Hi, I want us to make our own very small digital servo for radio-controlled gliders and light aircraft. We already sell builders linkages and hardware, and they keep asking for a servo that will hold a flap on a fast model straight off a two-cell lithium pack. I need 0.196 N m at stall and 60° in 0.16 s, both at 7.4 V, with the motor drawing about 3.3 W stalled. It must work from 6.0 to 8.5 V and hold 0.065 N m for as long as the flight lasts. Standard pulses, 0.9 to 2.1 ms, should give at least 50° each way. Free play at the arm should be 1° at most.

It drops into the usual 22 x 12 mm cut-out, which has a notch at one end for the lead. Two screws hold it, in rubber grommets for 4 mm holes 27.6 mm apart. Keep it under 35 mm long, 32 mm high overall and 15 mm deep below the tray. Above the tray only the arm may be wider than the cut-out. The limit is 14 g. Pushrods are 0.9 mm wire, hooked in at least 6.5 mm from the axis. The arm must come off by hand and go back within 5° of where the builder wants it. The plug is the normal three-socket one at 2.54 mm pitch. It needn't be waterproof, but owners must be able to change stripped gears with a small screwdriver.

Plan on 20,000 a year at a works cost of about €14. We have presses, moulding machines, lathes, mills, grinding and gear cutting here, and suppliers for castings, sintered parts, springs, heat treatment, circuit boards and catalogue parts. Our finest gear cutter is module 0.3, and I don't want to buy finer ones for this.

**Design reasoning**

## What the numbers ask for

60° in 0.16 s is 375°/s, or 62.5 rpm. A catalogue brushed motor of 8 x 10 mm fits between the side walls. At 7.4 V it runs free at 15,000 rpm and stalls at 1.8 mN m and 0.45 A, which is 3.3 W. A reduction of 217:1 puts it at 13,600 rpm when the arm moves at full speed.

At stall, 1.8 mN m x 217 = 0.39 N m before losses, so the gears must pass 50% to give 0.196 N m. I expect about 61% when new, which gives 0.24 N m. On 8.5 V that would be 0.24 x 8.5 / 7.4 = 0.28, so the controller must read the supply and hold the motor to a mean of 7.4 V, which at 8.5 V means switching it on for at most 7.4 / 8.5 = 87% of the time. The circuit still needs an input for that. The load path is therefore sized for 0.24 N m:

- Pushrod at 7.3 mm: 0.24 / 0.0073 = 33 N.
- Last gear mesh: 240 / 4.35 = 55 N along the pitch circle, 59 N square to the tooth.

## Fitting 217:1 over a 22 x 12 mm hole

| Choice | Alternative | Why it loses |
|---|---|---|
| Four stages on two shared axes | Each gear on its own axis, in a row | 4 + 5.1 + 3 x 5.5 + 4.5 = 30 mm, against 22 |
| Four stages of about 4:1 | Three of 6:1 | At module 0.3 and 7 pinion teeth, a wheel has 42 teeth and is 12.6 mm across, wider than the cut-out |
| Metal gears | Acetal | 55 / (2.0 x 0.3 x 0.5) = 180 MPa at the tooth root, even with a kind form factor |
| Bronze bush at the output | Ball bearing | The bush carries the load, and the bearing spends money for nothing |
| Potentiometer on the output | Magnet and sensor chip | Dearer, with no need for endless turning |
| Moulded case | Milled aluminium | Twice the density, and machine time on every piece |

The motor stands upright at x = -5.59 mm from the case's centre, a gear pin at -0.52 and the output at +5.0. The first and third gears run on the pin. The second idles on the output's own lower shaft. The three meshes between pin and output each total 37 teeth, so they share one distance of 5.52 mm. The tooth pairs are 7:27, 7:30, 8:29 and 8:29.

## Tiny pinions with coarse teeth

Seven teeth would be undercut, so the pinions are shifted outward by 0.5 to 0.6 module and the wheels inward by as much or nearly so. Pinion teeth are cut thick and wheel teeth thin, which keeps the pinions' tips long.

Contact pressure settles the metals. In the last mesh, √(59 x 115,000 / (π x 2.0 x 0.32)) is about 1,840 MPa. The third wheel sees about 1,380 MPa by the same sum. Both meshes need case-hardened steel. The brass and bronze meshes see roughly 410 and 660 MPa. Half-hard C360 starts to yield at about 1.8 x 310 = 560, so it serves in the first mesh, but the second wheel needs a stronger metal, such as hard-drawn phosphor bronze.

A hob can't run out against a large wheel beside a small pinion, so each compound gear is two pieces. The wheel has a toothed hole and is pressed over the pinion's turned-down teeth. Torque passes by shape, and a grip of 0.03 mm on the tooth tips only has to hold the wheel in place.

## Holding an overhung arm

The arm pulls 5.7 mm above the middle of the bush's bearing length. With pushrod and gear forces in the same direction, the bush carries 33 x 12.2 / 6.5 + 59 x 3.55 / 6.5 = 94 N. Over 4 x 1.0 mm that is 24 MPa at 13 mm/s, where greased tin bronze takes about 40.

With the forces opposed, the lower shaft is the worst place. Its bending moment at the gear's underside is at most about 160 N mm with the second gear's share. Over 0.27 mm³, for 1.4 mm diameter, that is 600 MPa. Hardened 420 stainless yields at about 1,300. The flat that turns the potentiometer lies below the deck, where the shaft isn't bent.

The 1 mm gear pin sees 59 x 1.5 x 4.7 / 6.2 = 67 N mm, or 680 MPa, and the third wheel adds at most about 120. A catalogue needle roller takes those 800 MPa, as its hardened steel yields above 1,500.

A tab on the output gear meets two posts in the upper case at ±90°. The contact is 1.02 x 0.75 mm, so 76 N gives 99 MPa on the nylon. Commands reach only 60°, so powered contact means a fault. The potentiometer's 220° covers the whole 180°.

## Three mouldings round one deck

Motor and electronics load from below and gears from above, so a middle case with a deck takes a cover at each end. One steel cavity forms all three lower shaft seats, which keeps their centres together. Walls are mostly 0.8 mm, with half a degree of draft. The deck stands up into the upper case, and lips on the cover enter the middle case. These steps suit a servo that needn't be waterproof.

| Piece | Material | Process |
|---|---|---|
| Upper case, middle case, bottom cover | PA6-GF30 | injection moulded |
| Horn | PA6 | injection moulded |
| Lead grommet | TPE | moulded |
| Motor pinion, first and second wheel | brass C360 | turned, hobbed; wheels broached |
| First pinion | phosphor bronze | turned, hobbed |
| Second and third pinion, third wheel | 16MnCr5 | turned, hobbed, hardened; wheel broached |
| Output gear | 16MnCr5 | turned, milled, hobbed, hardened |
| Output shaft | stainless 420 | cut from wire, hardened, ground |
| Output bush | phosphor bronze | turned, knurled, reamed |
| Control board | FR4 | etched and populated |
| Label, insulating pad | PET, foam | die cut |

At 20,000 a year the moulds pay for themselves. The stop tab reaches 3.8 mm from the axis, just inside the output gear's 3.83 mm root radius, so the hob passes it.

Motor, potentiometer, gear pin, screws and the lead with its plug are bought.

## Wiring without loose wires

Motor tags and potentiometer legs solder straight into the board. An H-bridge rated 1.8 A drives the motor, and a 3.3 V regulator feeds the controller. The lead's three cores are soldered to the board and leave through a flush grommet, squeezed 0.5 mm between middle case and cover, so the body still passes the cut-out.

## Building it and changing gears

1. Press the pinion on the motor; thread the lead through its grommet; solder motor, potentiometer and lead to the board.
2. Push these into the middle case from below, with adhesive on the motor.
3. Stand the pin in the deck, then drop in the first, second and third gears, greased, and the output with its shaft.
4. Close the upper case with its bush, fit the cover and drive four screws from below.
5. Stick on the label, centre the servo, and fit the horn and its screw.

To change gears, the owner takes off the horn, undoes the four screws and lifts the upper case. The output then pulls up out of the potentiometer's rotor, and the three compound gears lift off after it. The motor's pinion is pressed on and stays with the motor.

## Check against the brief

The model that follows still lacks the closer bearings, centres and teeth that the free play calls for. They hold up its release.

- **0.196 N m:** to be tested. About 0.24 new, but only about 0.20 with old grease.
- **0.16 s for 60°:** to be tested. At that speed the motor has about 0.17 mN m left for friction.
- **3.3 W motor draw:** met, 7.4 x 0.45.
- **6.0 to 8.5 V; holding 0.065 N m:** to be tested, the first once the circuit can read its supply, the second for motor heat.
- **Travel:** met, 60° each way.
- **Free play of 1°:** missed. I estimate 2° with the motor held, mostly from bearing play. The potentiometer reads the output itself, so the powered servo corrects a steady shift, but the arm can still rock within the play. The output and third gear need closer bearings, with reamed metal seats for the moulded ones, and truer centres with less backlash between their teeth, at some cost; all play must be summed again to fit 4.35 x π / 180 = 0.076 mm at the last gear's pitch circle.
- **Cut-out and screws:** met, body 21.5 x 11.5 mm, holes 27.6 mm apart.
- **Envelope:** met, 31 mm long, 28.9 high, 13.4 below the tray, 11.3 wide above it.
- **14 g:** not shown yet. The 12 g has only a short stub of lead; all 200 mm add about 1.2 g, and the board's components must still be added in.
- **Pushrod:** met, 1.0 mm holes at 7.3 mm.
- **Arm setting:** met. Fifteen spline teeth and four like arms give 6° steps, so within 3°.
- **Arm off by hand:** to be tested, with its screw out; it depends on the push fit.
- **Gear change:** met for the compound gears and the output gear; missed for the motor's pinion, which is pressed on. We will sell the middle case as a spare with motor, board, potentiometer and lead fitted, which a screwdriver can change, though it will cost much of a new servo.
- **Plug; module 0.3:** plug met; cutting with our module 0.3 cutter not shown yet, as the pinion teeth are up to 0.05 mm thicker than a standard hob leaves at their depth. Our cutter's profile must be compared, and the teeth redrawn if it can't make them.
- **€14:** not costed; bought parts and machine times must be summed before release. The bush, the potentiometer, the moulded case and the brass gears serve it.

Weak spots: the coarse teeth leave a contact ratio near 1.0 in the middle meshes at the worst tolerances, so they may run roughly. The brass second wheel is past its limit at stall until its metal is changed. The nylon stop posts work near theirs, even without the blow of a running motor; that must be worked out and the posts enlarged to suit. All three need endurance tests.

design.py (build123d, millimetres) builds the pieces and their assembly, and ends with product, the parts list, where each made piece names the folder of its shop programs. Its other words: bodies: what moves as one, the first standing still; joins: how the copies of a body hold; joints: a tree, each at 0 in the pose drawn; stops: copies that meet at the end of a range; couples: gears, screws, belts and cables; cables: drawn only; order: each copy with the way it comes from, and how far; show: about six seconds of the product at work; stands: false if it is held, hung or bolted down; mounted: what a wall, door or bench holds; part_of: the larger machine; yearly: how many are made in a year; spec: the ratings, loads, sizes and flows of such a product; drives: what moves each axis; tools: tool points with their payload; tolerances: datums, sizes and fits that matter, by piece.

FILE: design.py
"""Sub-micro digital servo with metal gears: 7.4 V, 0.196 N m, 0.16 s for 60 degrees."""

from collections import namedtuple
from itertools import accumulate
from math import acos, cos, pi, radians, sin, tan
from operator import mul

from build123d import *


# Case. Heights count from the underside of the bottom cover, and the output end is +X.
case_length, case_width, case_height = 21.5, 11.5, 21.5
corner_r, small_r, seam_r, seam_groove = 0.5, 0.2, 0.1, 0.25
lower_seam, upper_seam = 2.6, 13.0
draft_angle = 0.5
taper_in = (upper_seam - lower_seam) * tan(radians(draft_angle))
upper_width = case_width - 2 * taper_in
wall, rear_wall, inside_r = 0.8, 1.3, 0.15
joint_play, seat_play, lead_in = 0.05, 0.04, 0.2

# Upper case
slope_front, slope_angle, edge_r, crest_r = 17.3, 12, 0.35, 4.0
shoulder_top = 17.6
tier_top, tier_r, tier_nose_r = 20.5, 5.4, 2.4
turret_r, turret_nose_r, tier_edge_r, blend_r = 4.6, 1.3, 0.3, 0.15
lug_span, lug_thick, lug_corner_r = 31.0, 1.9, 0.4
lug_pitch, lug_hole_d, lug_mouth = 27.6, 4.0, 3.3
rail_width, rail_height, rail_root_r = 2.5, 0.6, 0.3
label_length, label_width, label_corner_r, label_thick = 6.2, 8.8, 1.0, 0.1
label_along, label_margin = 4.2, 0.15
ceiling, wheel_room_r = 19.7, 4.7
turret_ceiling, tab_room_r, pinion_room_r = 20.3, 4.0, 1.85
post_inner, post_length = 2.6, 2.0

# Case screws, which form their own threads
screw_x, screw_y = 9.3, 4.3
screw_head_d, screw_head_height, screw_recess = 2.4, 0.8, 0.45
screw_d, screw_length, screw_pitch = 1.2, 15.0, 0.4
screw_clear_d, screw_pilot_d, screw_pilot_depth, boss_r = 1.3, 1.0, 3.2, 1.5
screw_places = [(sx * screw_x, sy * screw_y) for sx in (-1, 1) for sy in (-1, 1)]
proud = screw_head_height - screw_recess

# Middle case and bottom cover
deck_top, deck_under, thrust_boss_d, thrust_boss = 13.4, 12.3, 2.4, 0.1
pilot_tip_d, pilot_length, pilot_depth = 2.1, 0.3, 0.15  # the taller boss enters the second wheel's hole, and centres it until the shaft is in
rib, rib_depth, cross_wall_x = 0.8, 3.0, -1.3
lip_width, lip_height, lip_chamfer = 0.4, 0.6, 0.15
rest_xs, rest_y, board_play = (cross_wall_x, 6.8), 4.0, 0.15

# Horn
horn_span, arm_width, arm_thick, arm_root_r, horn_edge_r = 18.6, 4.2, 1.6, 0.4, 0.4
hub_d, hub_bottom, horn_top, hub_draft = 8.6, 22.0, 27.5, 1.0
rod_hole_d, rod_hole_r = 1.0, 7.3
horn_screw_head_d, horn_screw_rim, horn_screw_dome, horn_screw_sink = 6.0, 0.6, 1.3, 0.3
horn_screw_cross, horn_screw_edge_r, horn_screw_angle = 3.4, 0.4, -15
horn_screw_d, horn_screw_pitch, horn_screw_length, horn_screw_clear_d = 2.0, 0.4, 5.0, 2.2  # M2

# Spur train with involute teeth; the first, second and third wheel sit on the pinion of the same name.
# Teeth, bores and thrust faces run in grease, which isn't drawn
# The pinions' teeth are cut thick and the wheels' thin, so that the pinions keep long tips; their sum of thinning is the backlash.
Gear = namedtuple("Gear", "teeth shift face thinning topping", defaults=[0])
module = 0.3
pressure_angle = 20
motor_pinion, first_wheel = Gear(7, 0.6, 1.5, -0.05, 0.02), Gear(27, -0.6, 0.6, 0.12)
first_pinion, second_wheel = Gear(7, 0.6, 1.5, -0.05, 0.02), Gear(30, -0.55, 0.8, 0.13)
second_pinion, third_wheel = Gear(8, 0.6, 1.8, -0.03, 0.03), Gear(29, -0.55, 1.1, 0.09)
third_pinion, output_wheel = Gear(8, 0.5, 2.5, -0.02, 0.03), Gear(29, -0.5, 2.0, 0.07)
meshes = [(output_wheel, third_pinion), (third_wheel, second_pinion), (second_wheel, first_pinion), (first_wheel, motor_pinion)]
gear_gap, end_play = 0.35, 0.15  # the wheels stay 0.2 apart when either stack floats
tooth_chamfer, seat_chamfer, bore_chamfer = 0.3, 0.15, 0.1
seat_grip, flank_play, root_play = 0.03, 0.03, 0.3  # of a wheel on its pinion
running_play, bore_closing = 0.03, 0.01  # a pinion's bore is made wider by what its wheel closes it
mesh_bias = 0.03  # each pair of shafts stands closer by this, as the load parts the gears by the play in their bores
first_z = deck_top + thrust_boss
second_z = first_z + first_wheel.face + gear_gap
third_z = second_z + second_wheel.face + gear_gap
output_z = third_z + third_wheel.face + gear_gap
pin_d, pin_length, pin_bottom, pin_end_r = 1.0, 9.8, 10.8, 0.3  # DIN 5402 needle roller
pin_bore_d = pin_d + running_play + bore_closing
pinion_ceiling = third_z + third_wheel.face + third_pinion.face + end_play

# Axes
output_x, horn_angle = 5.0, -3
pin_x = output_x - module * (output_wheel.teeth + third_pinion.teeth) / 2 + mesh_bias
motor_x = pin_x - module * (first_wheel.teeth + motor_pinion.teeth) / 2 + mesh_bias
centres_zone = 0.1  # within which the moulds hold the seats of the shafts
socket_band = (-0.02, 0.045)  # on the moulded seats of the gear pin and the output shaft
travel, commanded = 90, 60  # each way from neutral

# Output gear, its shaft, its bush and its stop
spline_d, spline_root_d, spline_top, spline_length, spline_grip = 3.9, 3.55, 25.0, 3.2, 0.015
spline_teeth, flute_d = 15, 1.0
bush_bore_d, bush_d, bush_flange_d, bush_flange, bush_grip = 4.0, 5.0, 5.4, 0.3, 0.04
bush_length = case_height - turret_ceiling
journal_d, collar_d = bush_bore_d - running_play, 4.8
shaft_d, shaft_length, shaft_bottom, shaft_grip, shaft_chamfer = 1.4, 10.5, 9.8, 0.02, 0.3
shaft_flat, shaft_flat_length = 0.45, 2.2
shaft_bore_d, shaft_seat_d = shaft_d + running_play + bore_closing, shaft_d + joint_play
thread_depth, tap_drill_depth = 3.5, 4.4
tab_width, tab_r, tab_root_r = 2.0, 3.8, 0.8
post_x, post_bottom = output_x - tab_width / 2 - post_length / 2, output_z + output_wheel.face + gear_gap

# Motor
motor_d, motor_length, motor_shaft_d, motor_shaft_out = 8.0, 10.0, 1.0, 2.4
motor_nose_d, motor_nose, motor_tail_d, motor_tail, motor_play = 3.4, 0.7, 2.6, 0.7, 0.02
brush_cap_d, brush_cap_height, peg_d, peg_x = 7.6, 1.2, 0.8, 2.9
motor_tag_y, motor_tag, motor_tag_length, tag_root = 3.0, (0.8, 0.2), 1.3, 0.5
armature_d, armature_length = 5.2, 5.0
motor_pinion_grip = 0.015
motor_pinion_bore_d = motor_shaft_d - motor_pinion_grip
motor_z = lower_seam + motor_length

# Potentiometer
# Its hollow rotor rides on the flat of the output shaft and floats in the body, so that the deck takes all side load.
pot_d, pot_across, pot_height, pot_wall = 7.6, 6.2, 3.0, 0.7
pot_hub_d, pot_disc_d, pot_float, pot_grip, pot_grip_length = 2.8, 4.8, 0.2, 0.02, 1.2
hook_width, hook_thick, hook_y, hook_barb, hook_height, hook_slot, hook_play = 1.6, 0.45, 3.9, 0.3, 0.6, 1.0, 0.1
pot_leg_y, pot_pitch, leg_width, leg_pin_width, leg_thick = -3.2, 1.5, 0.9, 0.4, 0.25

# Board, pad, lead and plug
board_length, board_width, board_thick, board_corner_r = 18.4, 8.8, 0.8, 0.5
board_notch_x, board_notch_y, board_motor_hole_d = 7.6, 2.6, 3.0
board_z = lower_seam - board_thick
tag_hole_d, peg_hole_d, wire_hole_d = 1.0, 1.0, 0.6
lead_d, lead_pad_x, lead_bend_r = 1.2, 8.25, 5.0
lead_z = lower_seam + lead_d / 2
pad_length, pad_width, pad_thick = 6.0, 3.6, 1.5
notch_width, notch_height, grommet_squeeze, bead_width, bead_height = 4.8, 2.2, 0.5, 0.5, 0.35
plug_length, plug_width, plug_height, plug_pitch = 14.0, 7.9, 2.6, 2.54  # three-way 0.1 inch receiver plug
contact_size, contact_length = 1.6, 12.0
plug_x, plug_y = 11.0, 11.5

ABOVE = (Align.CENTER, Align.CENTER, Align.MIN)
BELOW = (Align.CENTER, Align.CENTER, Align.MAX)


def level(z):
    return Plane.XY.offset(z)


def downward(x, y, z):
    """For a hole that is sunk into an underside."""
    return Plane((x, y, z), z_dir=(0, 0, -1))


def slope_plane(along=0.0, under=0.0):
    """On the sloped cover, so far up from the front wall."""
    rise = Vector(cos(radians(slope_angle)), 0, sin(radians(slope_angle)))
    start = Vector(-case_length / 2, 0, slope_front)
    return Plane(start + rise * along, x_dir=rise, z_dir=(-rise.Z, 0, rise.X)).offset(-under)


def polar(r, angle):
    return r * cos(angle), r * sin(angle)


def top_edges(part):
    return part.faces().filter_by(Plane.XY).sort_by(Axis.Z)[-1].outer_wire().edges()


def bottom_edges(part):
    return part.faces().filter_by(Plane.XY).sort_by(Axis.Z)[0].outer_wire().edges()


def tapered(outline, start, end, angle=draft_angle):
    """The outline, drawn from one height to another with its sides leaning in."""
    solids = []
    for region in outline.faces():
        with BuildPart() as prism:
            with BuildSketch(level(start)):
                add(region)
            extrude(amount=end - start)
            sides = prism.faces().filter_by(lambda face: abs(face.normal_at().Z) < 0.5)
            draft(sides, Plane((0, 0, start), z_dir=(0, 0, end - start)), angle)
        solids += prism.solids()
    return solids


def turned(profile):
    """The solid that a profile of (diameter, height) sweeps about Z."""
    with BuildPart() as blank:
        with BuildSketch(Plane.XZ):
            with BuildLine():
                Polyline(*[(d / 2, z) for d, z in profile], close=True)
            make_face()
        revolve()
    return blank.part


# Outlines of the case


def case_outline(length=case_length, width=case_width, r=corner_r):
    with BuildSketch() as outline:
        RectangleRounded(length, width, r)
    return outline.sketch


def round_ended_outline(inset=0.0):
    """The gear cover: square at the front, and round about the output at the rear."""
    front, half = inset - case_length / 2, upper_width / 2 - inset
    with BuildSketch() as outline:
        with BuildLine():
            Polyline((output_x, half), (front, half), (front, -half), (output_x, -half))
            ThreePointArc((output_x, -half), (output_x + half, 0), (output_x, half))
        make_face()
        fillet(outline.vertices().group_by(Axis.X)[0], corner_r)
    return outline.sketch


def keyhole_outline(r, nose_r):
    """Round about the output, with a nose over the gear pin."""
    with BuildSketch() as outline:
        with Locations((output_x, 0)):
            Circle(r)
        SlotCenterPoint(((pin_x + output_x) / 2, 0), (pin_x, 0), 2 * nose_r)
        fillet([v for v in outline.vertices() if pin_x + 0.01 < v.X < output_x], tier_edge_r)
    return outline.sketch


def corner_blocks(r, places=screw_places):
    """Corners that reach r inward from the screws, and outward past the walls."""
    side = 6
    with BuildSketch() as blocks:
        with Locations(*[(x + (side / 2 - r) * x / screw_x, y + (side / 2 - r) * y / screw_y) for x, y in places]):
            RectangleRounded(side, side, r)
    return blocks.sketch


def gear_room_outline(play=0.0):
    """The inside of the upper case at its seam, which the deck fills as a spigot."""
    with BuildSketch() as outline:
        add(round_ended_outline(wall + play))
        add(corner_blocks(boss_r + play, screw_places[:2]), mode=Mode.SUBTRACT)
    return outline.sketch


def lower_room(side_wall, end):
    """The inside of the middle case or the bottom cover, from their seam to the deck or the floor"""
    with BuildPart() as room:
        with BuildSketch(mode=Mode.PRIVATE) as outline:
            with Locations(((wall - rear_wall) / 2, 0)):
                Rectangle(case_length - wall - rear_wall, case_width - 2 * side_wall)
            add(corner_blocks(boss_r), mode=Mode.SUBTRACT)
        add(tapered(outline.sketch, lower_seam, end))
        seam, upright, far_end = room.edges().group_by(lambda edge: round(2 * (edge.center().Z - lower_seam) / (end - lower_seam)))
        fillet(far_end + upright.filter_by(lambda edge: edge.center().X < -screw_x - 0.1 or abs(edge.center().Y) > screw_y + 0.1), inside_r)
    return room.part


def wall_ribs(xs, inner_y):
    """Ribs that stand in from both long walls."""
    outer_y = case_width / 2 - wall / 2
    with BuildSketch() as ribs:
        with Locations(*[(x, side * (inner_y + outer_y) / 2) for x in xs for side in (-1, 1)]):
            Rectangle(rib, outer_y - inner_y)
    return ribs.sketch


def grommet_block(height):
    """As long as the rear wall is thick, with a bead round its middle; about the lead's axis at the wall's outer face."""
    with BuildPart() as block:
        with Locations((-rear_wall / 2, 0, 0)):
            Box(rear_wall, notch_width, height)
        with BuildSketch(Plane.YZ.offset(-rear_wall / 2)):
            RectangleRounded(notch_width + 2 * bead_height, height + 2 * bead_height, corner_r)
        extrude(amount=bead_width / 2, both=True)
    return block.part


def lead_notch():
    """The grooved window across the lower seam of the rear wall, whose two jaws squeeze the grommet onto the lead"""
    with BuildPart() as notch:
        with Locations((case_length / 2, 0, lead_z)):
            add(grommet_block(notch_height))
        with Locations((case_length / 2 - rear_wall, 0, lead_z)):
            Box(2 * lead_in, notch_width, notch_height)
    return notch.part


# Mouldings


def make_upper_case():
    with BuildPart() as case:
        # Gear cover, sloping up to the turret
        add(tapered(round_ended_outline(), upper_seam, tier_top))
        split(bisect_by=slope_plane(), keep=Keep.BOTTOM)
        fillet(top_edges(case).sort_by(Axis.X)[0], crest_r)
        roof = case.faces().filter_by(lambda face: face.normal_at().Z > 0.5)
        fillet([edge for face in roof for edge in face.edges() if sum(edge in other.edges() for other in roof) == 1], edge_r)

        # Shoulders over the rear screws
        with BuildPart() as shoulders:
            add(tapered(case_outline(width=upper_width), upper_seam, shoulder_top))
            fillet(top_edges(shoulders), small_r)
            split(bisect_by=Plane.YZ.offset(pin_x))

        # Two tiers over the output gear, the gear pin and the bush
        for r, nose_r, top in ((tier_r, tier_nose_r, tier_top), (turret_r, turret_nose_r, case_height)):
            with BuildPart() as tier:
                with BuildSketch(level(shoulder_top)):
                    add(keyhole_outline(r, nose_r))
                extrude(amount=top - shoulder_top)
                fillet(top_edges(tier), tier_edge_r)
        step = case.faces().filter_by(Plane.XY).filter_by_position(Axis.Z, tier_top - 0.01, tier_top + 0.01)
        fillet([edge for face in step for wire in face.inner_wires() for edge in wire.edges()], blend_r)

        # Lugs with side rails and open holes
        with BuildPart() as lugs:
            add(tapered(case_outline(lug_span, upper_width, lug_corner_r), upper_seam, upper_seam + lug_thick + rail_height))
            with BuildSketch(Plane.YZ):
                with Locations((0, upper_seam + lug_thick + rail_height)):
                    RectangleRounded(upper_width - 2 * rail_width, 2 * rail_height, rail_root_r)
            extrude(amount=lug_span, both=True, mode=Mode.SUBTRACT)
            fillet(lugs.edges().group_by(Axis.Z)[-1], small_r)
            with BuildSketch(level(upper_seam)):
                with PolarLocations(lug_pitch / 2, 2):
                    Circle(lug_hole_d / 2)
                    Rectangle(lug_hole_d, lug_mouth, align=(Align.MIN, Align.CENTER))
            extrude(amount=lug_thick, mode=Mode.SUBTRACT)
            fillet(lugs.edges().filter_by(lambda edge: abs(abs(edge.center().Y) - lug_mouth / 2) < 0.01 and abs(edge.tangent_at().Z) > 0.9), blend_r)

        # Blends at the lugs' roots
        roots = case.edges().filter_by(Axis.Y).filter_by_position(Axis.Z, upper_seam + lug_thick - 0.01, upper_seam + lug_thick + 0.01)
        fillet(roots.sort_by(SortBy.LENGTH)[-2:], blend_r)

        # Recess for the label
        with BuildSketch(slope_plane(label_along, label_thick)):
            RectangleRounded(label_length + 2 * label_margin, label_width + 2 * label_margin, label_corner_r + label_margin)
        extrude(amount=2 * label_thick, dir=(0, 0, 1), mode=Mode.SUBTRACT)

        # Room for the gears, with two stop posts
        with BuildPart(mode=Mode.SUBTRACT):
            add(tapered(gear_room_outline(), upper_seam, ceiling))
            with BuildSketch(slope_plane(under=wall)):
                Rectangle(2 * (post_x + case_length / 2), case_width)
            extrude(amount=case_height, dir=(0, 0, 1), mode=Mode.SUBTRACT)
            with Locations((output_x, 0, upper_seam)):
                Cylinder(wheel_room_r, ceiling - upper_seam, align=ABOVE)
                Cylinder(tab_room_r, turret_ceiling - upper_seam, align=ABOVE)
            with BuildSketch(level(upper_seam)):
                SlotCenterPoint(((pin_x + output_x) / 2, 0), (pin_x, 0), 2 * pinion_room_r)
            extrude(amount=pinion_ceiling - upper_seam)
            with Locations(*[(post_x, side * (post_inner + 2), post_bottom) for side in (-1, 1)]):
                Box(post_length, 4, 2, align=ABOVE, mode=Mode.SUBTRACT)

        # Seats for the bush, the gear pin and the screws
        with Locations(downward(output_x, 0, turret_ceiling)):
            CounterBoreHole(bush_d / 2, bush_flange_d / 2 + lead_in / 2, bush_flange, bush_length)
        with Locations(downward(pin_x, 0, pinion_ceiling)):
            CounterSinkHole(pin_d / 2, pin_d / 2 + lead_in / 2, pin_bottom + pin_length + lead_in / 2 - pinion_ceiling, 60)
        with Locations(*[downward(x, y, upper_seam) for x, y in screw_places]):
            CounterSinkHole(screw_pilot_d / 2, screw_clear_d / 2, screw_pilot_depth, 60)
    return case.part


def make_middle_case():
    with BuildPart() as case:
        add(tapered(case_outline(), lower_seam, upper_seam))
        fillet(top_edges(case), seam_r)
        chamfer(bottom_edges(case), seam_groove)

        # The gear deck stands up as a spigot, with thrust bosses under the first and the second gear
        with BuildSketch(level(upper_seam)):
            add(gear_room_outline(joint_play))
        extrude(amount=deck_top - upper_seam)
        chamfer(top_edges(case), lead_in)
        pilot_top = second_z + pilot_depth
        with Locations((pin_x, 0, deck_top)):
            Cylinder(thrust_boss_d / 2, thrust_boss, align=ABOVE)
        with Locations((output_x, 0)):
            add(turned([(0, deck_top), (thrust_boss_d, deck_top), (thrust_boss_d, pilot_top - pilot_length),
                        (pilot_tip_d, pilot_top - pilot_length), (pilot_tip_d, pilot_top), (0, pilot_top)]))

        # Room below the deck
        add(lower_room(wall, deck_under), mode=Mode.SUBTRACT)
        add(lead_notch(), mode=Mode.SUBTRACT)

        # Ribs round the motor, a boss for the gear pin, and two legs that stop the board
        with BuildSketch(mode=Mode.PRIVATE) as ribs:
            with Locations((cross_wall_x, 0), (motor_x, 0)):
                Rectangle(rib, case_width - wall)
            with Locations((motor_x - motor_d / 2, 0)):
                Rectangle(rib, rib)
        add(tapered(ribs.sketch, deck_under, deck_under - rib_depth))
        add(tapered(wall_ribs([cross_wall_x], rest_y), deck_under, lower_seam + board_play))
        with Locations((pin_x, 0, deck_under)):
            Cylinder(pin_d / 2 + wall, deck_under - pin_bottom + wall, align=BELOW)

        # Seats of the motor, the gear pin, the output shaft and the potentiometer, and the screw holes
        mouth, seat, nose = deck_under - rib_depth, motor_d + seat_play, motor_nose_d + motor_play
        with Locations((motor_x, 0)):
            add(turned([(0, mouth), (seat + 2 * lead_in, mouth), (seat, mouth + 2 * lead_in), (seat, motor_z), (0, motor_z)]), mode=Mode.SUBTRACT)
        with Locations(downward(motor_x, 0, motor_z)):
            CounterSinkHole(nose / 2, nose / 2 + lead_in, 2 * wall, 90)
        with Locations((pin_x, 0, first_z)):
            CounterSinkHole(pin_d / 2, pin_d / 2 + lead_in / 2, first_z - pin_bottom, 60)
        with Locations((output_x, 0, pilot_top)):
            CounterSinkHole(shaft_seat_d / 2, shaft_seat_d / 2 + bore_chamfer, pilot_top - deck_under, 90)
        with BuildSketch(level(deck_under)):
            with Locations(*[(output_x, side * (hook_y + seat_play / 2 - hook_slot / 2)) for side in (-1, 1)]):
                Rectangle(hook_width + seat_play, hook_slot)
        extrude(amount=deck_top - deck_under, mode=Mode.SUBTRACT)
        with Locations(*[(x, y, lower_seam) for x, y in screw_places]):
            Cone(screw_clear_d / 2 + taper_in, screw_clear_d / 2, upper_seam - lower_seam, align=ABOVE, mode=Mode.SUBTRACT)
    return case.part


def make_bottom_cover():
    side_wall = wall + joint_play + lip_width
    with BuildPart() as cover:
        add(tapered(case_outline(), lower_seam, 0))
        fillet(top_edges(cover) + bottom_edges(cover), seam_r)
        add(lower_room(side_wall, wall), mode=Mode.SUBTRACT)
        add(lead_notch(), mode=Mode.SUBTRACT)

        # Lips that locate between the walls and the screw bosses of the middle case, and lead the board in
        with BuildPart() as lips:
            with BuildSketch(level(lower_seam)):
                with GridLocations(0, case_width - 2 * side_wall + lip_width, 1, 2):
                    Rectangle(2 * (screw_x - boss_r - joint_play), lip_width)
                with Locations((cross_wall_x, 0)):
                    Rectangle(2 * rib, case_width, mode=Mode.SUBTRACT)
            extrude(amount=lip_height)
            chamfer(lips.edges().group_by(Axis.Z)[-1].filter_by(Axis.X), lip_chamfer)

        # Rests under the board
        with BuildSketch(level(wall)):
            add(wall_ribs(rest_xs, rest_y))
        extrude(amount=board_z - board_play - wall)

        # Corner recesses for the screw heads
        with BuildSketch():
            add(corner_blocks(screw_head_d / 2 + seam_r))
        extrude(amount=screw_recess, mode=Mode.SUBTRACT)
        with Locations(*[(x, y, lower_seam) for x, y in screw_places]):
            Hole(screw_clear_d / 2)
    return cover.part


def flute_places():
    """Centres of the spline's round flutes, which leave a tooth on +X."""
    return [polar((spline_root_d + flute_d) / 2, (k + 0.5) * 2 * pi / spline_teeth) for k in range(spline_teeth)]


def socket_outline():
    """The horn's socket is a light push fit on the spline, so that it has no backlash and comes off by hand."""
    with BuildSketch() as outline:
        Circle(spline_d / 2)
        with Locations(*flute_places()):
            Circle((flute_d + spline_grip) / 2, mode=Mode.SUBTRACT)
    return outline.sketch


def make_horn():
    height = horn_top - hub_bottom
    with BuildPart() as horn:
        # Four arms on the hub
        with BuildSketch(level(height - arm_thick)) as cross:
            Circle(hub_d / 2)
            with PolarLocations(horn_span / 4, 4):
                SlotOverall(horn_span / 2, arm_width)
            fillet(cross.vertices().filter_by(lambda v: abs(Vector(v).length - hub_d / 2) < 0.01), arm_root_r)
        extrude(amount=arm_thick)
        fillet(top_edges(horn), horn_edge_r)
        with BuildSketch(mode=Mode.PRIVATE) as hub:
            Circle(hub_d / 2)
        add(tapered(hub.sketch, height - arm_thick, 0, hub_draft))
        fillet(bottom_edges(horn), small_r)

        # Seat for the screw, and a pushrod hole in each arm
        with Locations((0, 0, height)):
            CounterBoreHole(horn_screw_clear_d / 2, horn_screw_head_d / 2 + seam_r, horn_screw_sink)
            with PolarLocations(rod_hole_r, 4):
                Hole(rod_hole_d / 2)

        # Splined socket with a lead-in
        extrude(socket_outline(), spline_top - hub_bottom, mode=Mode.SUBTRACT)
        Cone(spline_d / 2 + lead_in / 2, spline_root_d / 2 - lead_in / 2, 2 * lead_in, align=ABOVE, mode=Mode.SUBTRACT)
    return horn.part


def make_lead_grommet():
    """Flush with the rear wall, so that the case passes its mounting cut-out; it is the same either way round"""
    with BuildPart() as grommet:
        add(grommet_block(notch_height + grommet_squeeze))
        with BuildSketch(Plane.YZ):
            SlotOverall(3 * lead_d, lead_d)
        extrude(amount=-rear_wall, mode=Mode.SUBTRACT)
    return grommet.part


# Gears


def pitch_d(gear):
    return module * gear.teeth


def tip_d(gear):
    """A pinion's tips are topped, so that they keep a land."""
    return module * (gear.teeth + 2 + 2 * gear.shift) - 2 * gear.topping


def root_d(gear):
    return module * (gear.teeth - 2.5 + 2 * gear.shift)


def seat_d(pinion):
    """A pinion's teeth are turned down to this where its wheel sits."""
    return pitch_d(pinion) + module


def seat_length(wheel):
    """The second pinion ends short of its wheel's underside, to leave room for the deck's boss."""
    return wheel.face - pilot_depth if wheel is second_wheel else wheel.face


def pilot_d(pinion):
    """The drilled hole between the teeth of a wheel's toothed hole, clear of the pinion's roots."""
    return round(20 * (root_d(pinion) + root_play)) / 20


def flank_points(gear, outside_d, thicker=0.0):
    """One flank of the tooth on +X as (radius, half angle), from its root to its tip."""
    alpha = radians(pressure_angle)
    base_r, root_r = pitch_d(gear) / 2 * cos(alpha), root_d(gear) / 2
    thickness = module * (pi / 2 + 2 * gear.shift * tan(alpha)) - gear.thinning + thicker
    start_r = max(base_r, root_r)

    def half_angle(r):
        roll = acos(min(base_r / r, 1))
        return thickness / pitch_d(gear) + (tan(alpha) - alpha) - (tan(roll) - roll)

    below_base = [root_r] if root_r < base_r else []
    return [(r, half_angle(r)) for r in below_base + [start_r, (start_r + outside_d / 2) / 2, outside_d / 2]]


def gear_outline(gear):
    flank, step = flank_points(gear, tip_d(gear)), 2 * pi / gear.teeth
    root_r, root_angle = flank[0]
    with BuildSketch() as outline:
        with BuildLine():
            for k in range(gear.teeth):
                rising, falling = ([polar(r, k * step + side * angle) for r, angle in flank] for side in (-1, 1))
                for points in (rising, falling):
                    if len(points) > 3:
                        Line(*points[:2])
                    ThreePointArc(*points[-3:])
                ThreePointArc(rising[-1], polar(tip_d(gear) / 2, k * step), falling[-1])
                ThreePointArc(falling[0], polar(root_r, (k + 0.5) * step), polar(root_r, (k + 1) * step - root_angle))
        make_face()
    return outline.sketch


def toothed_hole(pinion):
    """It grips the turned-down tips of the pinion alone, so that the thin wall round the bore isn't squeezed.

    Flanks and roots have play: the wheel drops over the seat's chamfer when its teeth line up, and is then pressed home.
    """
    flank, step = flank_points(pinion, seat_d(pinion), flank_play), 2 * pi / pinion.teeth
    tooth = [(r, -angle) for r, angle in flank] + [(tip_d(pinion) / 2, 0)] + flank[::-1]
    with BuildSketch() as hole:
        Polygon(*[polar(r, k * step + angle) for k in range(pinion.teeth) for r, angle in tooth], align=None)
        Circle((seat_d(pinion) - seat_grip) / 2, mode=Mode.INTERSECT)
        Circle(pilot_d(pinion) / 2)
    return hole.sketch


def pinion_profile(pinion, wheel=None):
    """The outside of a pinion's blank as (diameter, height), with the seat and the shoulder for its wheel."""
    top = [(tip_d(pinion), pinion.face - tooth_chamfer), (tip_d(pinion) - 2 * tooth_chamfer, pinion.face)]
    if wheel is None:
        return [(tip_d(pinion), 0), *top]
    shoulder = seat_length(wheel)
    seat = [(seat_d(pinion) - 2 * seat_chamfer, 0), (seat_d(pinion), seat_chamfer), (seat_d(pinion), shoulder), (tip_d(pinion), shoulder)]
    return seat + [(d, z + shoulder) for d, z in top]


def cut_pinion(pinion, wheel, bore_d):
    profile = pinion_profile(pinion, wheel)
    length, mouth = profile[-1][1], bore_d + 2 * bore_chamfer
    with BuildPart() as gear:
        extrude(gear_outline(pinion), length)
        add(turned([(mouth, 0), *profile, (mouth, length), (bore_d, length - bore_chamfer), (bore_d, bore_chamfer)]), mode=Mode.INTERSECT)
    return gear.part


def cut_wheel(wheel, pinion):
    with BuildPart() as gear:
        with BuildSketch():
            add(gear_outline(wheel))
            add(toothed_hole(pinion), mode=Mode.SUBTRACT)
        extrude(amount=wheel.face)
    return gear.part


def make_motor_pinion():
    return cut_pinion(motor_pinion, None, motor_pinion_bore_d)


def make_first_pinion():
    return cut_pinion(first_pinion, first_wheel, pin_bore_d)


def make_second_pinion():
    return cut_pinion(second_pinion, second_wheel, shaft_bore_d)


def make_third_pinion():
    return cut_pinion(third_pinion, third_wheel, pin_bore_d)


def make_first_wheel():
    return cut_wheel(first_wheel, first_pinion)


def make_second_wheel():
    return cut_wheel(second_wheel, second_pinion)


def make_third_wheel():
    return cut_wheel(third_wheel, third_pinion)


output_length = spline_top - output_z
collar_top = turret_ceiling - end_play - output_z
journal_top = output_length - spline_length


def output_hub_profile():
    """Spline, journal and thrust collar as (diameter, height), from the top down to the wheel."""
    return [(spline_d - 2 * lead_in, output_length), (spline_d, output_length - lead_in), (spline_d, journal_top), (journal_d, journal_top - lead_in),
            (journal_d, collar_top), (collar_d, collar_top), (collar_d, output_wheel.face)]


def make_output_gear():
    with BuildPart() as gear:
        extrude(gear_outline(output_wheel), output_wheel.face)
        add(turned([(0, output_length), *output_hub_profile(), (0, output_wheel.face)]))

        # Stop tab on the collar
        with BuildSketch(level(output_wheel.face)) as tab:
            Rectangle(2 * tab_r, tab_width, align=(Align.MIN, Align.CENTER))
            Circle(tab_r, mode=Mode.INTERSECT)
            Circle(collar_d / 2)
            fillet(tab.vertices().filter_by(lambda v: 0 < v.X < collar_d / 2 and abs(v.Y) > 0.1), tab_root_r)
        extrude(amount=collar_top - output_wheel.face)

        # Flutes of the spline
        with Locations(*[(x, y, journal_top) for x, y in flute_places()]):
            Cylinder(flute_d / 2, spline_length, align=ABOVE, mode=Mode.SUBTRACT)

        # Thread for the horn screw, and the press seat of the output shaft
        with Locations((0, 0, output_length)):
            CounterBoreHole((horn_screw_d - horn_screw_pitch) / 2, horn_screw_d / 2, thread_depth, tap_drill_depth)
        with Locations(downward(0, 0, 0)):
            CounterSinkHole((shaft_d - shaft_grip) / 2, shaft_d / 2 + bore_chamfer, output_length - tap_drill_depth, 90)
    return gear.part


def shaft_profile():
    end = shaft_d - 2 * shaft_chamfer
    return [(end, 0), (shaft_d, shaft_chamfer), (shaft_d, shaft_length - shaft_chamfer), (end, shaft_length)]


def make_output_shaft():
    """The output's lower journal, fully round wherever it is bent; the flat lies below the deck and turns the potentiometer"""
    with BuildPart() as shaft:
        add(turned([(0, 0), *shaft_profile(), (0, shaft_length)]))
        with Locations((-shaft_flat - shaft_d / 2, 0, 0)):
            Box(shaft_d, shaft_d, shaft_flat_length, align=ABOVE, mode=Mode.SUBTRACT)
    return shaft.part


def bush_profile():
    outside = bush_d + bush_grip
    return [(bush_flange_d, 0), (bush_flange_d, bush_flange), (outside, bush_flange), (outside, bush_length - lead_in), (outside - lead_in, bush_length)]


def make_output_bush():
    """Its seat has a straight knurl, which bites into the turret"""
    with BuildPart() as bush:
        add(turned([(0, 0), *bush_profile(), (0, bush_length)]))
        with Locations(downward(0, 0, 0)):
            CounterSinkHole(bush_bore_d / 2, bush_bore_d / 2 + lead_in, None, 90)
    return bush.part


# Flat pieces


def make_label():
    with BuildPart() as label:
        with BuildSketch():
            RectangleRounded(label_length, label_width, label_corner_r)
        extrude(amount=label_thick)
    return label.part


def make_insulating_pad():
    """Squeezed by a third under the board, it presses board and motor up into the motor's seat"""
    with BuildPart() as pad:
        with BuildSketch():
            RectangleRounded(pad_length, pad_width, corner_r)
        extrude(amount=pad_thick)
    return pad.part


def board_outline():
    with BuildSketch() as outline:
        Rectangle(board_length, 2 * board_notch_y)
        Rectangle(2 * board_notch_x, board_width)
        fillet(outline.vertices(), board_corner_r)
        with Locations((motor_x, 0)):
            Circle(board_motor_hole_d / 2, mode=Mode.SUBTRACT)
        with Locations((motor_x + peg_x, 0)):
            Circle(peg_hole_d / 2, mode=Mode.SUBTRACT)
    return outline.sketch


def make_control_board():
    """Its corners clear the screws, and the motor's rear bearing and peg pass through it"""
    with BuildPart() as board:
        extrude(board_outline(), board_thick)
        with Locations((motor_x, -motor_tag_y), (motor_x, motor_tag_y)):
            Hole(tag_hole_d / 2)
        with Locations((output_x, pot_leg_y)):
            with GridLocations(pot_pitch, 0, 3, 1):
                Hole(wire_hole_d / 2)
        with Locations((lead_pad_x, 0)):
            with GridLocations(0, lead_d, 1, 3):
                Hole(wire_hole_d / 2)
    return board.part


# Bought parts


def make_motor_can():
    """Can and magnet, from the front face"""
    length = motor_length - brush_cap_height
    with BuildPart() as can:
        Cylinder(motor_d / 2, length, align=BELOW)
        fillet(top_edges(can), 0.3)
        Cylinder(motor_nose_d / 2, motor_nose, align=ABOVE)
        chamfer(top_edges(can), 0.15)
        with Locations((0, 0, -0.6)):
            Cylinder(armature_d / 2 + 0.15, length, align=BELOW, mode=Mode.SUBTRACT)
        Hole((motor_shaft_d + motor_play) / 2)
    return can.part


def make_motor_brush_cap():
    """From its rear face. Its plastic keeps the can off the board's copper, and its peg lets the motor in at one polarity only.

    The rear bearing is open, so that an anvil can back the shaft while the pinion is pressed on"""
    with BuildPart() as cap:
        Cylinder(brush_cap_d / 2, brush_cap_height, align=ABOVE)
        Cylinder(motor_tail_d / 2, motor_tail, align=BELOW)
        with Locations((peg_x, 0, 0)):
            Cylinder(peg_d / 2, motor_tail, align=BELOW)
        chamfer(cap.edges().group_by(Axis.Z)[0], lead_in)
        with GridLocations(0, 2 * motor_tag_y, 1, 2):
            Box(*motor_tag, tag_root, align=ABOVE, mode=Mode.SUBTRACT)
        with Locations((0, 0, brush_cap_height)):
            CounterBoreHole((motor_shaft_d + motor_play) / 2, 1.5, 0.4)
    return cap.part


def make_motor_tag():
    """From the rear face of the brush cap"""
    with BuildPart() as tag:
        with Locations((0, 0, tag_root)):
            Box(*motor_tag, tag_root + motor_tag_length, align=BELOW)
        chamfer(bottom_edges(tag).filter_by(Axis.Y), lead_in)
    return tag.part


def make_motor_rotor():
    """Shaft, three-pole armature and commutator"""
    with BuildPart() as rotor:
        with Locations((0, 0, motor_shaft_out)):
            Cylinder(motor_shaft_d / 2, motor_shaft_out + motor_length + lead_in, align=BELOW)
        chamfer(top_edges(rotor), 0.15)
        with BuildSketch(level(-1.5)):
            Circle(armature_d / 2)
            with PolarLocations(armature_d / 2, 3):
                Rectangle(2.4, 0.6, mode=Mode.SUBTRACT)
        extrude(amount=-armature_length)
        with Locations((0, 0, -0.65)):
            Cylinder(0.9, motor_length - 1.5, align=BELOW)
    return rotor.part


def make_potentiometer_body():
    """From the face that lies under the deck"""
    deck = deck_top - deck_under + hook_play
    inner, slit = hook_y - hook_thick, pot_across / 2
    hook = [(slit, -pot_height), (hook_y, -pot_height), (hook_y, deck), (hook_y + hook_barb, deck), (hook_y - 0.1, deck + hook_height),
            (inner, deck + hook_height), (inner, pot_wall - pot_height), (slit, pot_wall - pot_height)]
    with BuildPart() as body:
        with BuildSketch():
            Circle(pot_d / 2)
            Rectangle(pot_d, pot_across, mode=Mode.INTERSECT)
        extrude(amount=-pot_height)
        with BuildSketch(Plane.YZ):
            Polygon(*hook, align=None)
            mirror(about=Plane.YZ)
        extrude(amount=hook_width / 2, both=True)

        # Ledge that holds the legs
        with Locations((0, pot_leg_y, -pot_height)):
            Box(3 * pot_pitch, 2 * pot_wall, pot_wall, align=ABOVE)
            with GridLocations(pot_pitch, 0, 3, 1):
                Box(leg_width, leg_thick, tag_root, align=ABOVE, mode=Mode.SUBTRACT)

        # Room for the rotor
        with Locations((0, 0, -pot_wall)):
            Cylinder((pot_disc_d + pot_float) / 2, pot_height - 2 * pot_wall, align=BELOW, mode=Mode.SUBTRACT)
        Hole((pot_hub_d + pot_float) / 2)
    return body.part


def make_potentiometer_rotor():
    """The wiper's carrier, from the body's upper face. Its D-hole is tight on the shaft's flat, and it rises with the output's end play"""
    floor = pot_wall - pot_height
    with BuildPart() as rotor:
        with Locations((0, 0, floor)):
            Cylinder(pot_disc_d / 2, pot_height - 2 * pot_wall - pot_float, align=ABOVE)
        with Locations((0, 0, -pot_float - lead_in)):
            Cylinder(pot_hub_d / 2, pot_height - 2 * pot_float - lead_in, align=BELOW)
            CounterSinkHole(shaft_d / 2 + lead_in / 2, shaft_d / 2 + 2 * lead_in, -floor - pot_grip_length - pot_float - lead_in, 90)
        with BuildSketch():
            Circle((shaft_d - pot_grip) / 2)
            split(bisect_by=Plane.YZ.offset(pot_grip / 2 - shaft_flat))
        extrude(amount=-pot_height, mode=Mode.SUBTRACT)
    return rotor.part


def make_potentiometer_leg():
    """From the shoulder that stands on the board"""
    with BuildPart() as leg:
        Box(leg_width, leg_thick, deck_under - pot_height - lower_seam + tag_root, align=ABOVE)
        Box(leg_pin_width, leg_thick, motor_tag_length, align=BELOW)
        chamfer(bottom_edges(leg).filter_by(Axis.Y), lead_in / 2)
    return leg.part


def make_gear_pin():
    """It is shut in between two blind sockets, and comes out with the gears"""
    with BuildPart() as pin:
        Cylinder(pin_d / 2, pin_length, align=ABOVE)
        fillet(top_edges(pin) + bottom_edges(pin), pin_end_r)
    return pin.part


def cross_recess(span, width, depth):
    with BuildPart() as recess:
        with BuildSketch():
            Rectangle(span, width)
            Rectangle(width, span)
            Rectangle(0.4 * span, 0.4 * span, rotation=45)
        extrude(amount=-depth)
        Cone(0.75 * width, span / 2 + 0.1, depth, align=BELOW, mode=Mode.INTERSECT)
    return recess.part


def make_horn_screw():
    head_r, shank_r, point = horn_screw_head_d / 2, horn_screw_d / 2, 0.25
    crown, rim = (0, horn_screw_dome), (head_r - 0.15, horn_screw_rim)
    with BuildPart() as screw:
        with BuildSketch(Plane.XZ) as section:
            with BuildLine():
                Polyline(crown, (0, -horn_screw_length), (shank_r - point, -horn_screw_length), (shank_r, point - horn_screw_length), (shank_r, 0), (head_r, 0), rim)
                TangentArc(crown, rim, tangent=(1, 0))
            make_face()
            fillet(section.vertices().sort_by_distance(rim)[0], horn_screw_edge_r)
        revolve()
        with Locations((0, 0, horn_screw_dome)):
            add(cross_recess(horn_screw_cross, 0.7, 1.1), mode=Mode.SUBTRACT)
    return screw.part


def make_case_screw():
    with BuildPart() as screw:
        Cylinder(screw_head_d / 2, screw_head_height, align=ABOVE)
        fillet(top_edges(screw), 0.3)
        Cylinder(screw_d / 2, screw_length, align=BELOW)
        chamfer(bottom_edges(screw), 0.2)
        with Locations((0, 0, screw_head_height)):
            add(cross_recess(1.5, 0.3, 0.6), mode=Mode.SUBTRACT)
    return screw.part


def make_plug_shell():
    """From the lead's end along X; two bevels key it in the receiver"""
    with BuildPart() as shell:
        Box(plug_length, plug_width, plug_height, align=(Align.MIN, Align.CENTER, Align.CENTER))
        chamfer(shell.edges().filter_by(Axis.X).group_by(Axis.Z)[0], 0.6)
        with GridLocations(0, plug_pitch, 1, 3):
            Box(plug_length - 1, contact_size, contact_size, align=(Align.MIN, Align.CENTER, Align.CENTER), mode=Mode.SUBTRACT)
            Box(2 * plug_length, 0.9, 0.9, mode=Mode.SUBTRACT)
            with Locations((0.6 * plug_length, 0, 0)):
                Box(2.0, contact_size, plug_height, align=ABOVE, mode=Mode.SUBTRACT)
    return shell.part


def make_plug_contact():
    """From its crimp along X, for a 0.64 square pin"""
    with BuildPart() as contact:
        Box(contact_length, contact_size, contact_size, align=(Align.MIN, Align.CENTER, Align.CENTER))
        with Locations((contact_length, 0, 0)):
            Box(contact_length, 0.64, 0.64, mode=Mode.SUBTRACT)
    return contact.part


def gear_angles():
    """The angles at which output, third, second and first gear and the motor stand in mesh."""
    angles = [horn_angle]
    for (wheel, pinion), toward in zip(meshes, (180, 0, 180, 180)):
        angles.append((toward + 180 + 180 / pinion.teeth - (angles[-1] - toward) * wheel.teeth / pinion.teeth) % (360 / pinion.teeth))
    return angles


def at(x, y, z):
    """A point of the case, which stands on the heads of its screws."""
    return (x, y, z + proud)

if __name__ == "__main__":
    case = Location(at(0, 0, 0))
    output, third, second, first, rotor = (Location(at(x, 0, 0), angle) for x, angle in zip((output_x, pin_x, output_x, pin_x, motor_x), gear_angles()))
    plug = Location((plug_x, plug_y, plug_height / 2), 180)
    case_screw, motor_terminal, pot_leg, plug_contact = make_case_screw(), make_motor_tag(), make_potentiometer_leg(), make_plug_contact()
    assembly = Compound(children=[
        case * make_middle_case(),  # Middle case-1
        case * make_upper_case(),  # Upper case-1
        case * make_bottom_cover(),  # Bottom cover-1
        *[case * Location((x, y, screw_recess), (180, 0, 0)) * case_screw for x, y in screw_places],  # Case screw
        case * slope_plane(label_along, label_thick).location * make_label(),  # Label-1
        case * Location((output_x, 0, turret_ceiling)) * make_output_bush(),  # Output bush-1
        case * Location((pin_x, 0, pin_bottom)) * make_gear_pin(),  # Gear pin-1
        case * Location((motor_x, 0, motor_z)) * make_motor_can(),  # Motor can-1
        case * Location((motor_x, 0, lower_seam)) * make_motor_brush_cap(),  # Motor brush cap-1
        *[case * Location((motor_x, side * motor_tag_y, lower_seam)) * motor_terminal for side in (1, -1)],  # Motor tag
        rotor * Location((0, 0, motor_z)) * make_motor_rotor(),  # Motor rotor-1
        rotor * Location((0, 0, first_z)) * make_motor_pinion(),  # Motor pinion-1
        first * Location((0, 0, first_z)) * make_first_wheel(),  # First wheel-1
        first * Location((0, 0, first_z)) * make_first_pinion(),  # First pinion-1
        second * Location((0, 0, second_z)) * make_second_wheel(),  # Second wheel-1
        second * Location((0, 0, second_z + pilot_depth)) * make_second_pinion(),  # Second pinion-1
        third * Location((0, 0, third_z)) * make_third_wheel(),  # Third wheel-1
        third * Location((0, 0, third_z)) * make_third_pinion(),  # Third pinion-1
        output * Location((0, 0, output_z)) * make_output_gear(),  # Output gear-1
        output * Location((0, 0, shaft_bottom)) * make_output_shaft(),  # Output shaft-1
        output * Location((0, 0, hub_bottom)) * make_horn(),  # Horn-1
        output * Location((0, 0, horn_top - horn_screw_sink), horn_screw_angle) * make_horn_screw(),  # Horn screw-1
        case * Location((output_x, 0, deck_under)) * make_potentiometer_body(),  # Potentiometer body-1
        output * Location((0, 0, deck_under)) * make_potentiometer_rotor(),  # Potentiometer rotor-1
        *[case * Location((output_x + k * pot_pitch, pot_leg_y, lower_seam)) * pot_leg for k in (-1, 0, 1)],  # Potentiometer leg
        case * Location((0, 0, board_z)) * make_control_board(),  # Control board-1
        case * Location((motor_x, 0, wall)) * make_insulating_pad(),  # Insulating pad-1
        case * Location((case_length / 2, 0, lead_z)) * make_lead_grommet(),  # Lead grommet-1
        plug * make_plug_shell(),  # Plug shell-1
        *[plug * Location((plug_length - 1 - contact_length, k * plug_pitch, 0)) * plug_contact for k in (-1, 0, 1)],  # Plug contact
    ])

UP, DOWN = [0, 0, 1], [0, 0, -1]
stall_torque = 0.196  # N m; the motor's 1.8 mN m through 217 to 1 give 0.24 at 61% efficiency, and 0.2 when the grease is old
third_turns, second_turns, first_turns, rotor_turns = accumulate((-wheel.teeth / pinion.teeth for wheel, pinion in meshes), mul)
idling_turns = second_turns - 1  # the second gear runs free on the output shaft
motor_name = "brushed DC micro motor 8 x 10, shaft 1, 7.4 V, 15000 rpm, stall 1.8 mN m at 0.45 A"
pot_name = f"servo potentiometer 5k linear, 220 degrees, hollow rotor for a {shaft_d:g} D shaft, snap-in, long legs"
motor_parts = ["Motor can-1", "Motor brush cap-1", "Motor tag-1", "Motor tag-2", "Motor rotor-1"]
pot_legs = [f"Potentiometer leg-{k}" for k in (1, 2, 3)]
plug_name = "servo plug, 3 sockets at 2.54 mm, 3 A, crimped on a 28 AWG lead"
rod_hole_x, rod_hole_y = polar(rod_hole_r, radians(horn_angle))
compound_gears = [("First", first_wheel, first_pinion), ("Second", second_wheel, second_pinion), ("Third", third_wheel, third_pinion)]


def lead_core(k, colour):
    """One core from its plated hole, through the grommet, and round to its contact; as sold the lead is about 200 long"""
    y, rear = k * lead_d, case_length / 2 + lead_d / 2
    bend = lead_bend_r - y
    return {"d": lead_d, "finish": f"{colour} plastic", "through": [
        ["case", at(lead_pad_x, y, lead_z), [1, 0, 0]],
        ["case", at(rear, y, lead_z), [1, 0, 0]],
        ["case", at(rear + bend, lead_bend_r, lead_z - 1), [0, 1, -0.2]],
        ["case", (plug_x, plug_y - k * plug_pitch, plug_height / 2), [-1, 0, 0]],
        ["case", (plug_x - 1, plug_y - k * plug_pitch, plug_height / 2), [-1, 0, 0]]]}


product = {
    "name": "Sub-micro digital RC servo with metal gears",
    "yearly": 20000,
    "pieces": {
        "Upper case": {"folder": "upper_case", "material": "PA6-GF30", "finish": "black plastic"},
        "Middle case": {"folder": "middle_case", "material": "PA6-GF30", "finish": "black plastic"},
        "Bottom cover": {"folder": "bottom_cover", "material": "PA6-GF30", "finish": "black plastic"},
        "Horn": {"folder": "horn", "material": "PA6", "finish": "white plastic"},
        "Lead grommet": {"folder": "lead_grommet", "material": "TPE", "finish": "black rubber"},
        "Label": {"folder": "label", "material": "PET", "finish": "#e8c020 plastic"},
        "Insulating pad": {"folder": "insulating_pad", "material": "foam", "finish": "dark grey plastic"},
        "Motor pinion": {"folder": "motor_pinion", "material": "brass C360", "finish": "brass"},
        "First wheel": {"folder": "first_wheel", "material": "brass C360", "finish": "brass"},
        "Second wheel": {"folder": "second_wheel", "material": "brass C360", "finish": "brass"},
        "Third wheel": {"folder": "third_wheel", "material": "case-hardening steel 16MnCr5", "finish": "steel"},
        "First pinion": {"folder": "first_pinion", "material": "phosphor bronze", "finish": "bronze"},
        "Second pinion": {"folder": "second_pinion", "material": "case-hardening steel 16MnCr5", "finish": "steel"},
        "Third pinion": {"folder": "third_pinion", "material": "case-hardening steel 16MnCr5", "finish": "steel"},
        "Output gear": {"folder": "output_gear", "material": "case-hardening steel 16MnCr5", "finish": "steel"},
        "Output shaft": {"folder": "output_shaft", "material": "stainless steel 420", "finish": "steel"},
        "Output bush": {"folder": "output_bush", "material": "phosphor bronze", "finish": "bronze"},
        "Control board": {"folder": "control_board", "material": "FR4", "finish": "green plastic"},
        "Motor can": {"bought": motor_name, "material": "steel, nickel plated", "finish": "nickel", "grams": 2.1},
        "Motor brush cap": {"bought": motor_name, "material": "PBT-GF30", "finish": "black plastic", "grams": 0.08},
        "Motor tag": {"bought": motor_name, "material": "brass C260", "finish": "brass"},
        "Motor rotor": {"bought": motor_name, "material": "steel", "finish": "steel", "grams": 0.8},
        "Potentiometer body": {"bought": pot_name, "material": "PA6", "finish": "green plastic", "grams": 0.45},
        "Potentiometer rotor": {"bought": pot_name, "material": "acetal (POM)", "finish": "black plastic", "grams": 0.06},
        "Potentiometer leg": {"bought": pot_name, "material": "brass C260", "finish": "tin", "grams": 0.02},
        "Gear pin": {"bought": f"hardened and ground needle roller {pin_d:g} x {pin_length:g}, DIN 5402", "material": "hardened steel", "finish": "steel"},
        "Horn screw": {"bought": f"truss head screw M{horn_screw_d:g} x {horn_screw_length:g}, cross recess, with a locking patch", "material": "steel", "finish": "blackened steel",
                       "threads": [{"male": True, "d": horn_screw_d, "pitch": horn_screw_pitch, "from": [0, 0, 0], "to": [0, 0, -horn_screw_length]}]},
        "Case screw": {"bought": f"thread-forming pan head screw {screw_d:g} x {screw_length:g}, cross recess", "material": "steel", "finish": "nickel",
                       "threads": [{"male": True, "d": screw_d, "pitch": -screw_pitch, "from": [0, 0, 4 - screw_length], "to": [0, 0, -screw_length]}]},
        "Plug shell": {"bought": plug_name, "material": "PA6", "finish": "black plastic", "grams": 0.25},
        "Plug contact": {"bought": plug_name, "material": "phosphor bronze", "finish": "gold", "grams": 0.06},
    },
    "bodies": {
        "case": ["Middle case-1"],
        "output": ["Output gear-1", "Output shaft-1", "Potentiometer rotor-1", "Horn-1", "Horn screw-1"],
        "third gear": ["Third pinion-1", "Third wheel-1"],
        "second gear": ["Second pinion-1", "Second wheel-1"],
        "first gear": ["First pinion-1", "First wheel-1"],
        "rotor": ["Motor rotor-1", "Motor pinion-1"],
    },
    "joins": [
        ["Potentiometer body-1", "Middle case-1", "snap"],
        ["Motor can-1", "Middle case-1", "glue"],
        *[[tag, "Control board-1", "solder"] for tag in ("Motor tag-1", "Motor tag-2")],
        *[[leg, "Control board-1", "solder"] for leg in pot_legs],  # the legs keep the body from turning in the play of its hooks
        ["Output bush-1", "Upper case-1", "press"],
        ["Label-1", "Upper case-1", "glue"],
        ["Insulating pad-1", "Bottom cover-1", "glue"],
        ["Motor pinion-1", "Motor rotor-1", "press"],  # until the flat punch meets the shaft's end
        ["Output shaft-1", "Output gear-1", "press"],  # by a punch with a D-socket, which sets its length and turns its flat away from the stop tab
        ["Potentiometer rotor-1", "Output shaft-1", "press"],  # by hand, on the flat
        ["First wheel-1", "First pinion-1", "press"],  # the three wheels take their torque by the teeth in their holes
        ["Second wheel-1", "Second pinion-1", "press"],
        ["Third wheel-1", "Third pinion-1", "press"],
        ["Horn-1", "Output gear-1", "press"],  # by hand; the screw keeps it on
    ],
    "joints": [
        {"name": "output", "type": "hinge", "on": "case", "moves": "output", "at": at(output_x, 0, turret_ceiling), "axis": UP, "range": [-travel - horn_angle, travel - horn_angle]},
        {"name": "third gear", "type": "hinge", "on": "case", "moves": "third gear", "at": at(pin_x, 0, third_z), "axis": UP},
        {"name": "second gear", "type": "hinge", "on": "output", "moves": "second gear", "at": at(output_x, 0, second_z), "axis": UP},
        {"name": "first gear", "type": "hinge", "on": "case", "moves": "first gear", "at": at(pin_x, 0, first_z), "axis": UP},
        {"name": "rotor", "type": "hinge", "on": "case", "moves": "rotor", "at": at(motor_x, 0, motor_z), "axis": UP},
    ],
    "stops": [{"joint": "output", "at": side * travel - horn_angle, "between": ["Output gear-1", "Upper case-1"]} for side in (-1, 1)],
    "couples": [
        {"follows": "third gear", "drive": "output", "ratio": third_turns, "between": ["Third pinion-1", "Output gear-1"]},
        {"follows": "second gear", "drive": "third gear", "ratio": idling_turns / third_turns, "between": ["Second pinion-1", "Third wheel-1"]},
        {"follows": "first gear", "drive": "second gear", "ratio": first_turns / idling_turns, "between": ["First pinion-1", "Second wheel-1"]},
        {"follows": "rotor", "drive": "first gear", "ratio": rotor_turns / first_turns, "between": ["Motor pinion-1", "First wheel-1"]},
    ],
    "drives": [{"joint": "output", "by": ["Motor can-1", "Motor rotor-1"], "rated": 0.065, "peak": stall_torque, "speed": 375, "brake": False}],
    "tools": [{"on": "Horn-1", "at": at(output_x + rod_hole_x, rod_hole_y, horn_top - arm_thick / 2), "payload_kg": 0.9}],
    # 7.4 V (6 to 8.5) from the receiver, 0.45 A at stall: red and brown cores to the plated holes of J1; the orange core brings the pulse.
    # 3.3 V, 5 mA, from regulator U3: controller U1, the logic of H-bridge U2, and the potentiometer.
    # Motor: U2 (1.8 A) to its two tags, soldered in the board. Potentiometer: three legs soldered in the holes of RV1, its wiper read by U1.
    # There is no brake and no stop button; pulling the plug cuts the drive.
    "cables": [lead_core(-1, "brown"), lead_core(0, "red"), lead_core(1, "orange")],
    "order": [
        {"put": ["Middle case-1"]},
        # Motor and potentiometer are soldered to the board in a jig, outside the case; the board then clocks the motor in its seat
        {"group": "motor", "steps": [{"put": motor_parts}, {"put": ["Motor pinion-1"], "from": UP, "travel": 5}]},
        {"group": "electronics", "steps": [
            {"put": ["Control board-1"]},
            {"put": ["@motor"], "from": UP, "travel": 5},
            {"put": ["Potentiometer body-1", "Potentiometer rotor-1", *pot_legs], "from": UP, "travel": 5}]},
        # The lead comes crimped in its plug; it is threaded through the grommet and soldered to the board, and all go in as one
        {"put": ["Plug shell-1", "Plug contact-1", "Plug contact-2", "Plug contact-3"], "from": [0, 1, 0], "travel": 10},
        {"put": ["Lead grommet-1"], "from": DOWN, "travel": 5},
        {"put": ["@electronics"], "from": DOWN, "travel": 15},
        {"put": ["Gear pin-1"], "from": UP, "travel": 5},
        {"group": "first gear", "steps": [{"put": ["First pinion-1"]}, {"put": ["First wheel-1"], "from": DOWN, "travel": 3}]},
        {"put": ["@first gear"], "from": UP, "travel": 10},
        {"group": "second gear", "steps": [{"put": ["Second pinion-1"]}, {"put": ["Second wheel-1"], "from": DOWN, "travel": 3}]},
        {"put": ["@second gear"], "from": UP, "travel": 10},
        {"group": "third gear", "steps": [{"put": ["Third pinion-1"]}, {"put": ["Third wheel-1"], "from": DOWN, "travel": 3}]},
        {"put": ["@third gear"], "from": UP, "travel": 10},
        # With the potentiometer at neutral, the shaft goes down through the second gear and the deck into its rotor
        {"group": "output", "steps": [{"put": ["Output gear-1"]}, {"put": ["Output shaft-1"], "from": DOWN, "travel": 5}]},
        {"put": ["@output"], "from": UP, "travel": 15},
        {"group": "upper case", "steps": [{"put": ["Upper case-1"]}, {"put": ["Output bush-1"], "from": DOWN, "travel": 10}]},
        {"put": ["@upper case"], "from": UP, "travel": 15},
        {"group": "bottom cover", "steps": [{"put": ["Bottom cover-1"]}, {"put": ["Insulating pad-1"], "from": UP, "travel": 5}]},
        {"put": ["@bottom cover"], "from": DOWN, "travel": 6},
        {"put": [f"Case screw-{k}" for k in range(1, 5)], "from": DOWN, "travel": 18},
        {"put": ["Label-1"], "from": list(slope_plane().z_dir), "travel": 10},
        {"put": ["Horn-1"], "from": UP, "travel": 6},
        {"put": ["Horn screw-1"], "from": UP, "travel": 8},
    ],
    "show": [
        {"move": {"output": commanded - horn_angle}, "seconds": 1},
        {"move": {"output": -commanded - horn_angle}, "seconds": 1.5},
        {"move": {"output": commanded / 2 - horn_angle}, "seconds": 1},
        {"move": {"output": -commanded / 2 - horn_angle}, "seconds": 0.7},
        {"move": {"output": commanded - horn_angle}, "seconds": 1},
        {"move": {"output": 0}, "seconds": 0.8},
    ],
    "tolerances": {
        "Middle case": {"datums": [(0, upper_width / 2 - wall / 2, upper_seam), (pin_x, 0, deck_under)],
                        "features": [{"at": (motor_x, 0, deck_top - 0.4), "position": centres_zone},
                                     {"at": (pin_x, 0, deck_top - 0.4), "size": socket_band},
                                     {"at": (output_x, 0, deck_top - 0.4), "size": socket_band, "position": centres_zone}]},
        "Upper case": {"datums": [(0, upper_width / 2 - wall / 2, upper_seam), (pin_x, 0, pinion_ceiling + 0.8)],
                       "features": [{"at": (pin_x, 0, pinion_ceiling + 0.8), "size": socket_band},
                                    {"at": (output_x, 0, case_height - bush_length / 2), "position": centres_zone}]},
        # The broached holes of the press fits; those of hardened pieces are gauged after the quench
        **{f"{name} wheel": {"features": [{"at": ((seat_d(pinion) - seat_grip) / 2, 0, wheel.face / 2), "size": "H7"}]} for name, wheel, pinion in compound_gears},
        "Motor pinion": {"features": [{"at": (0, 0, motor_pinion.face / 2), "size": "H7"}]},
        "Output gear": {"features": [{"at": (0, 0, output_wheel.face / 2), "size": "H7"}]},
    },
    "stands": False,
    "mounted": ["Upper case-1"],
    "part_of": "radio-controlled model aircraft",
    "spec": {"size": [lug_span, None, None], "grams": 12, "volts": 7.4, "watts": 3.3, "loads": [{"joint": "output", "newton_metres": stall_torque}]},
}
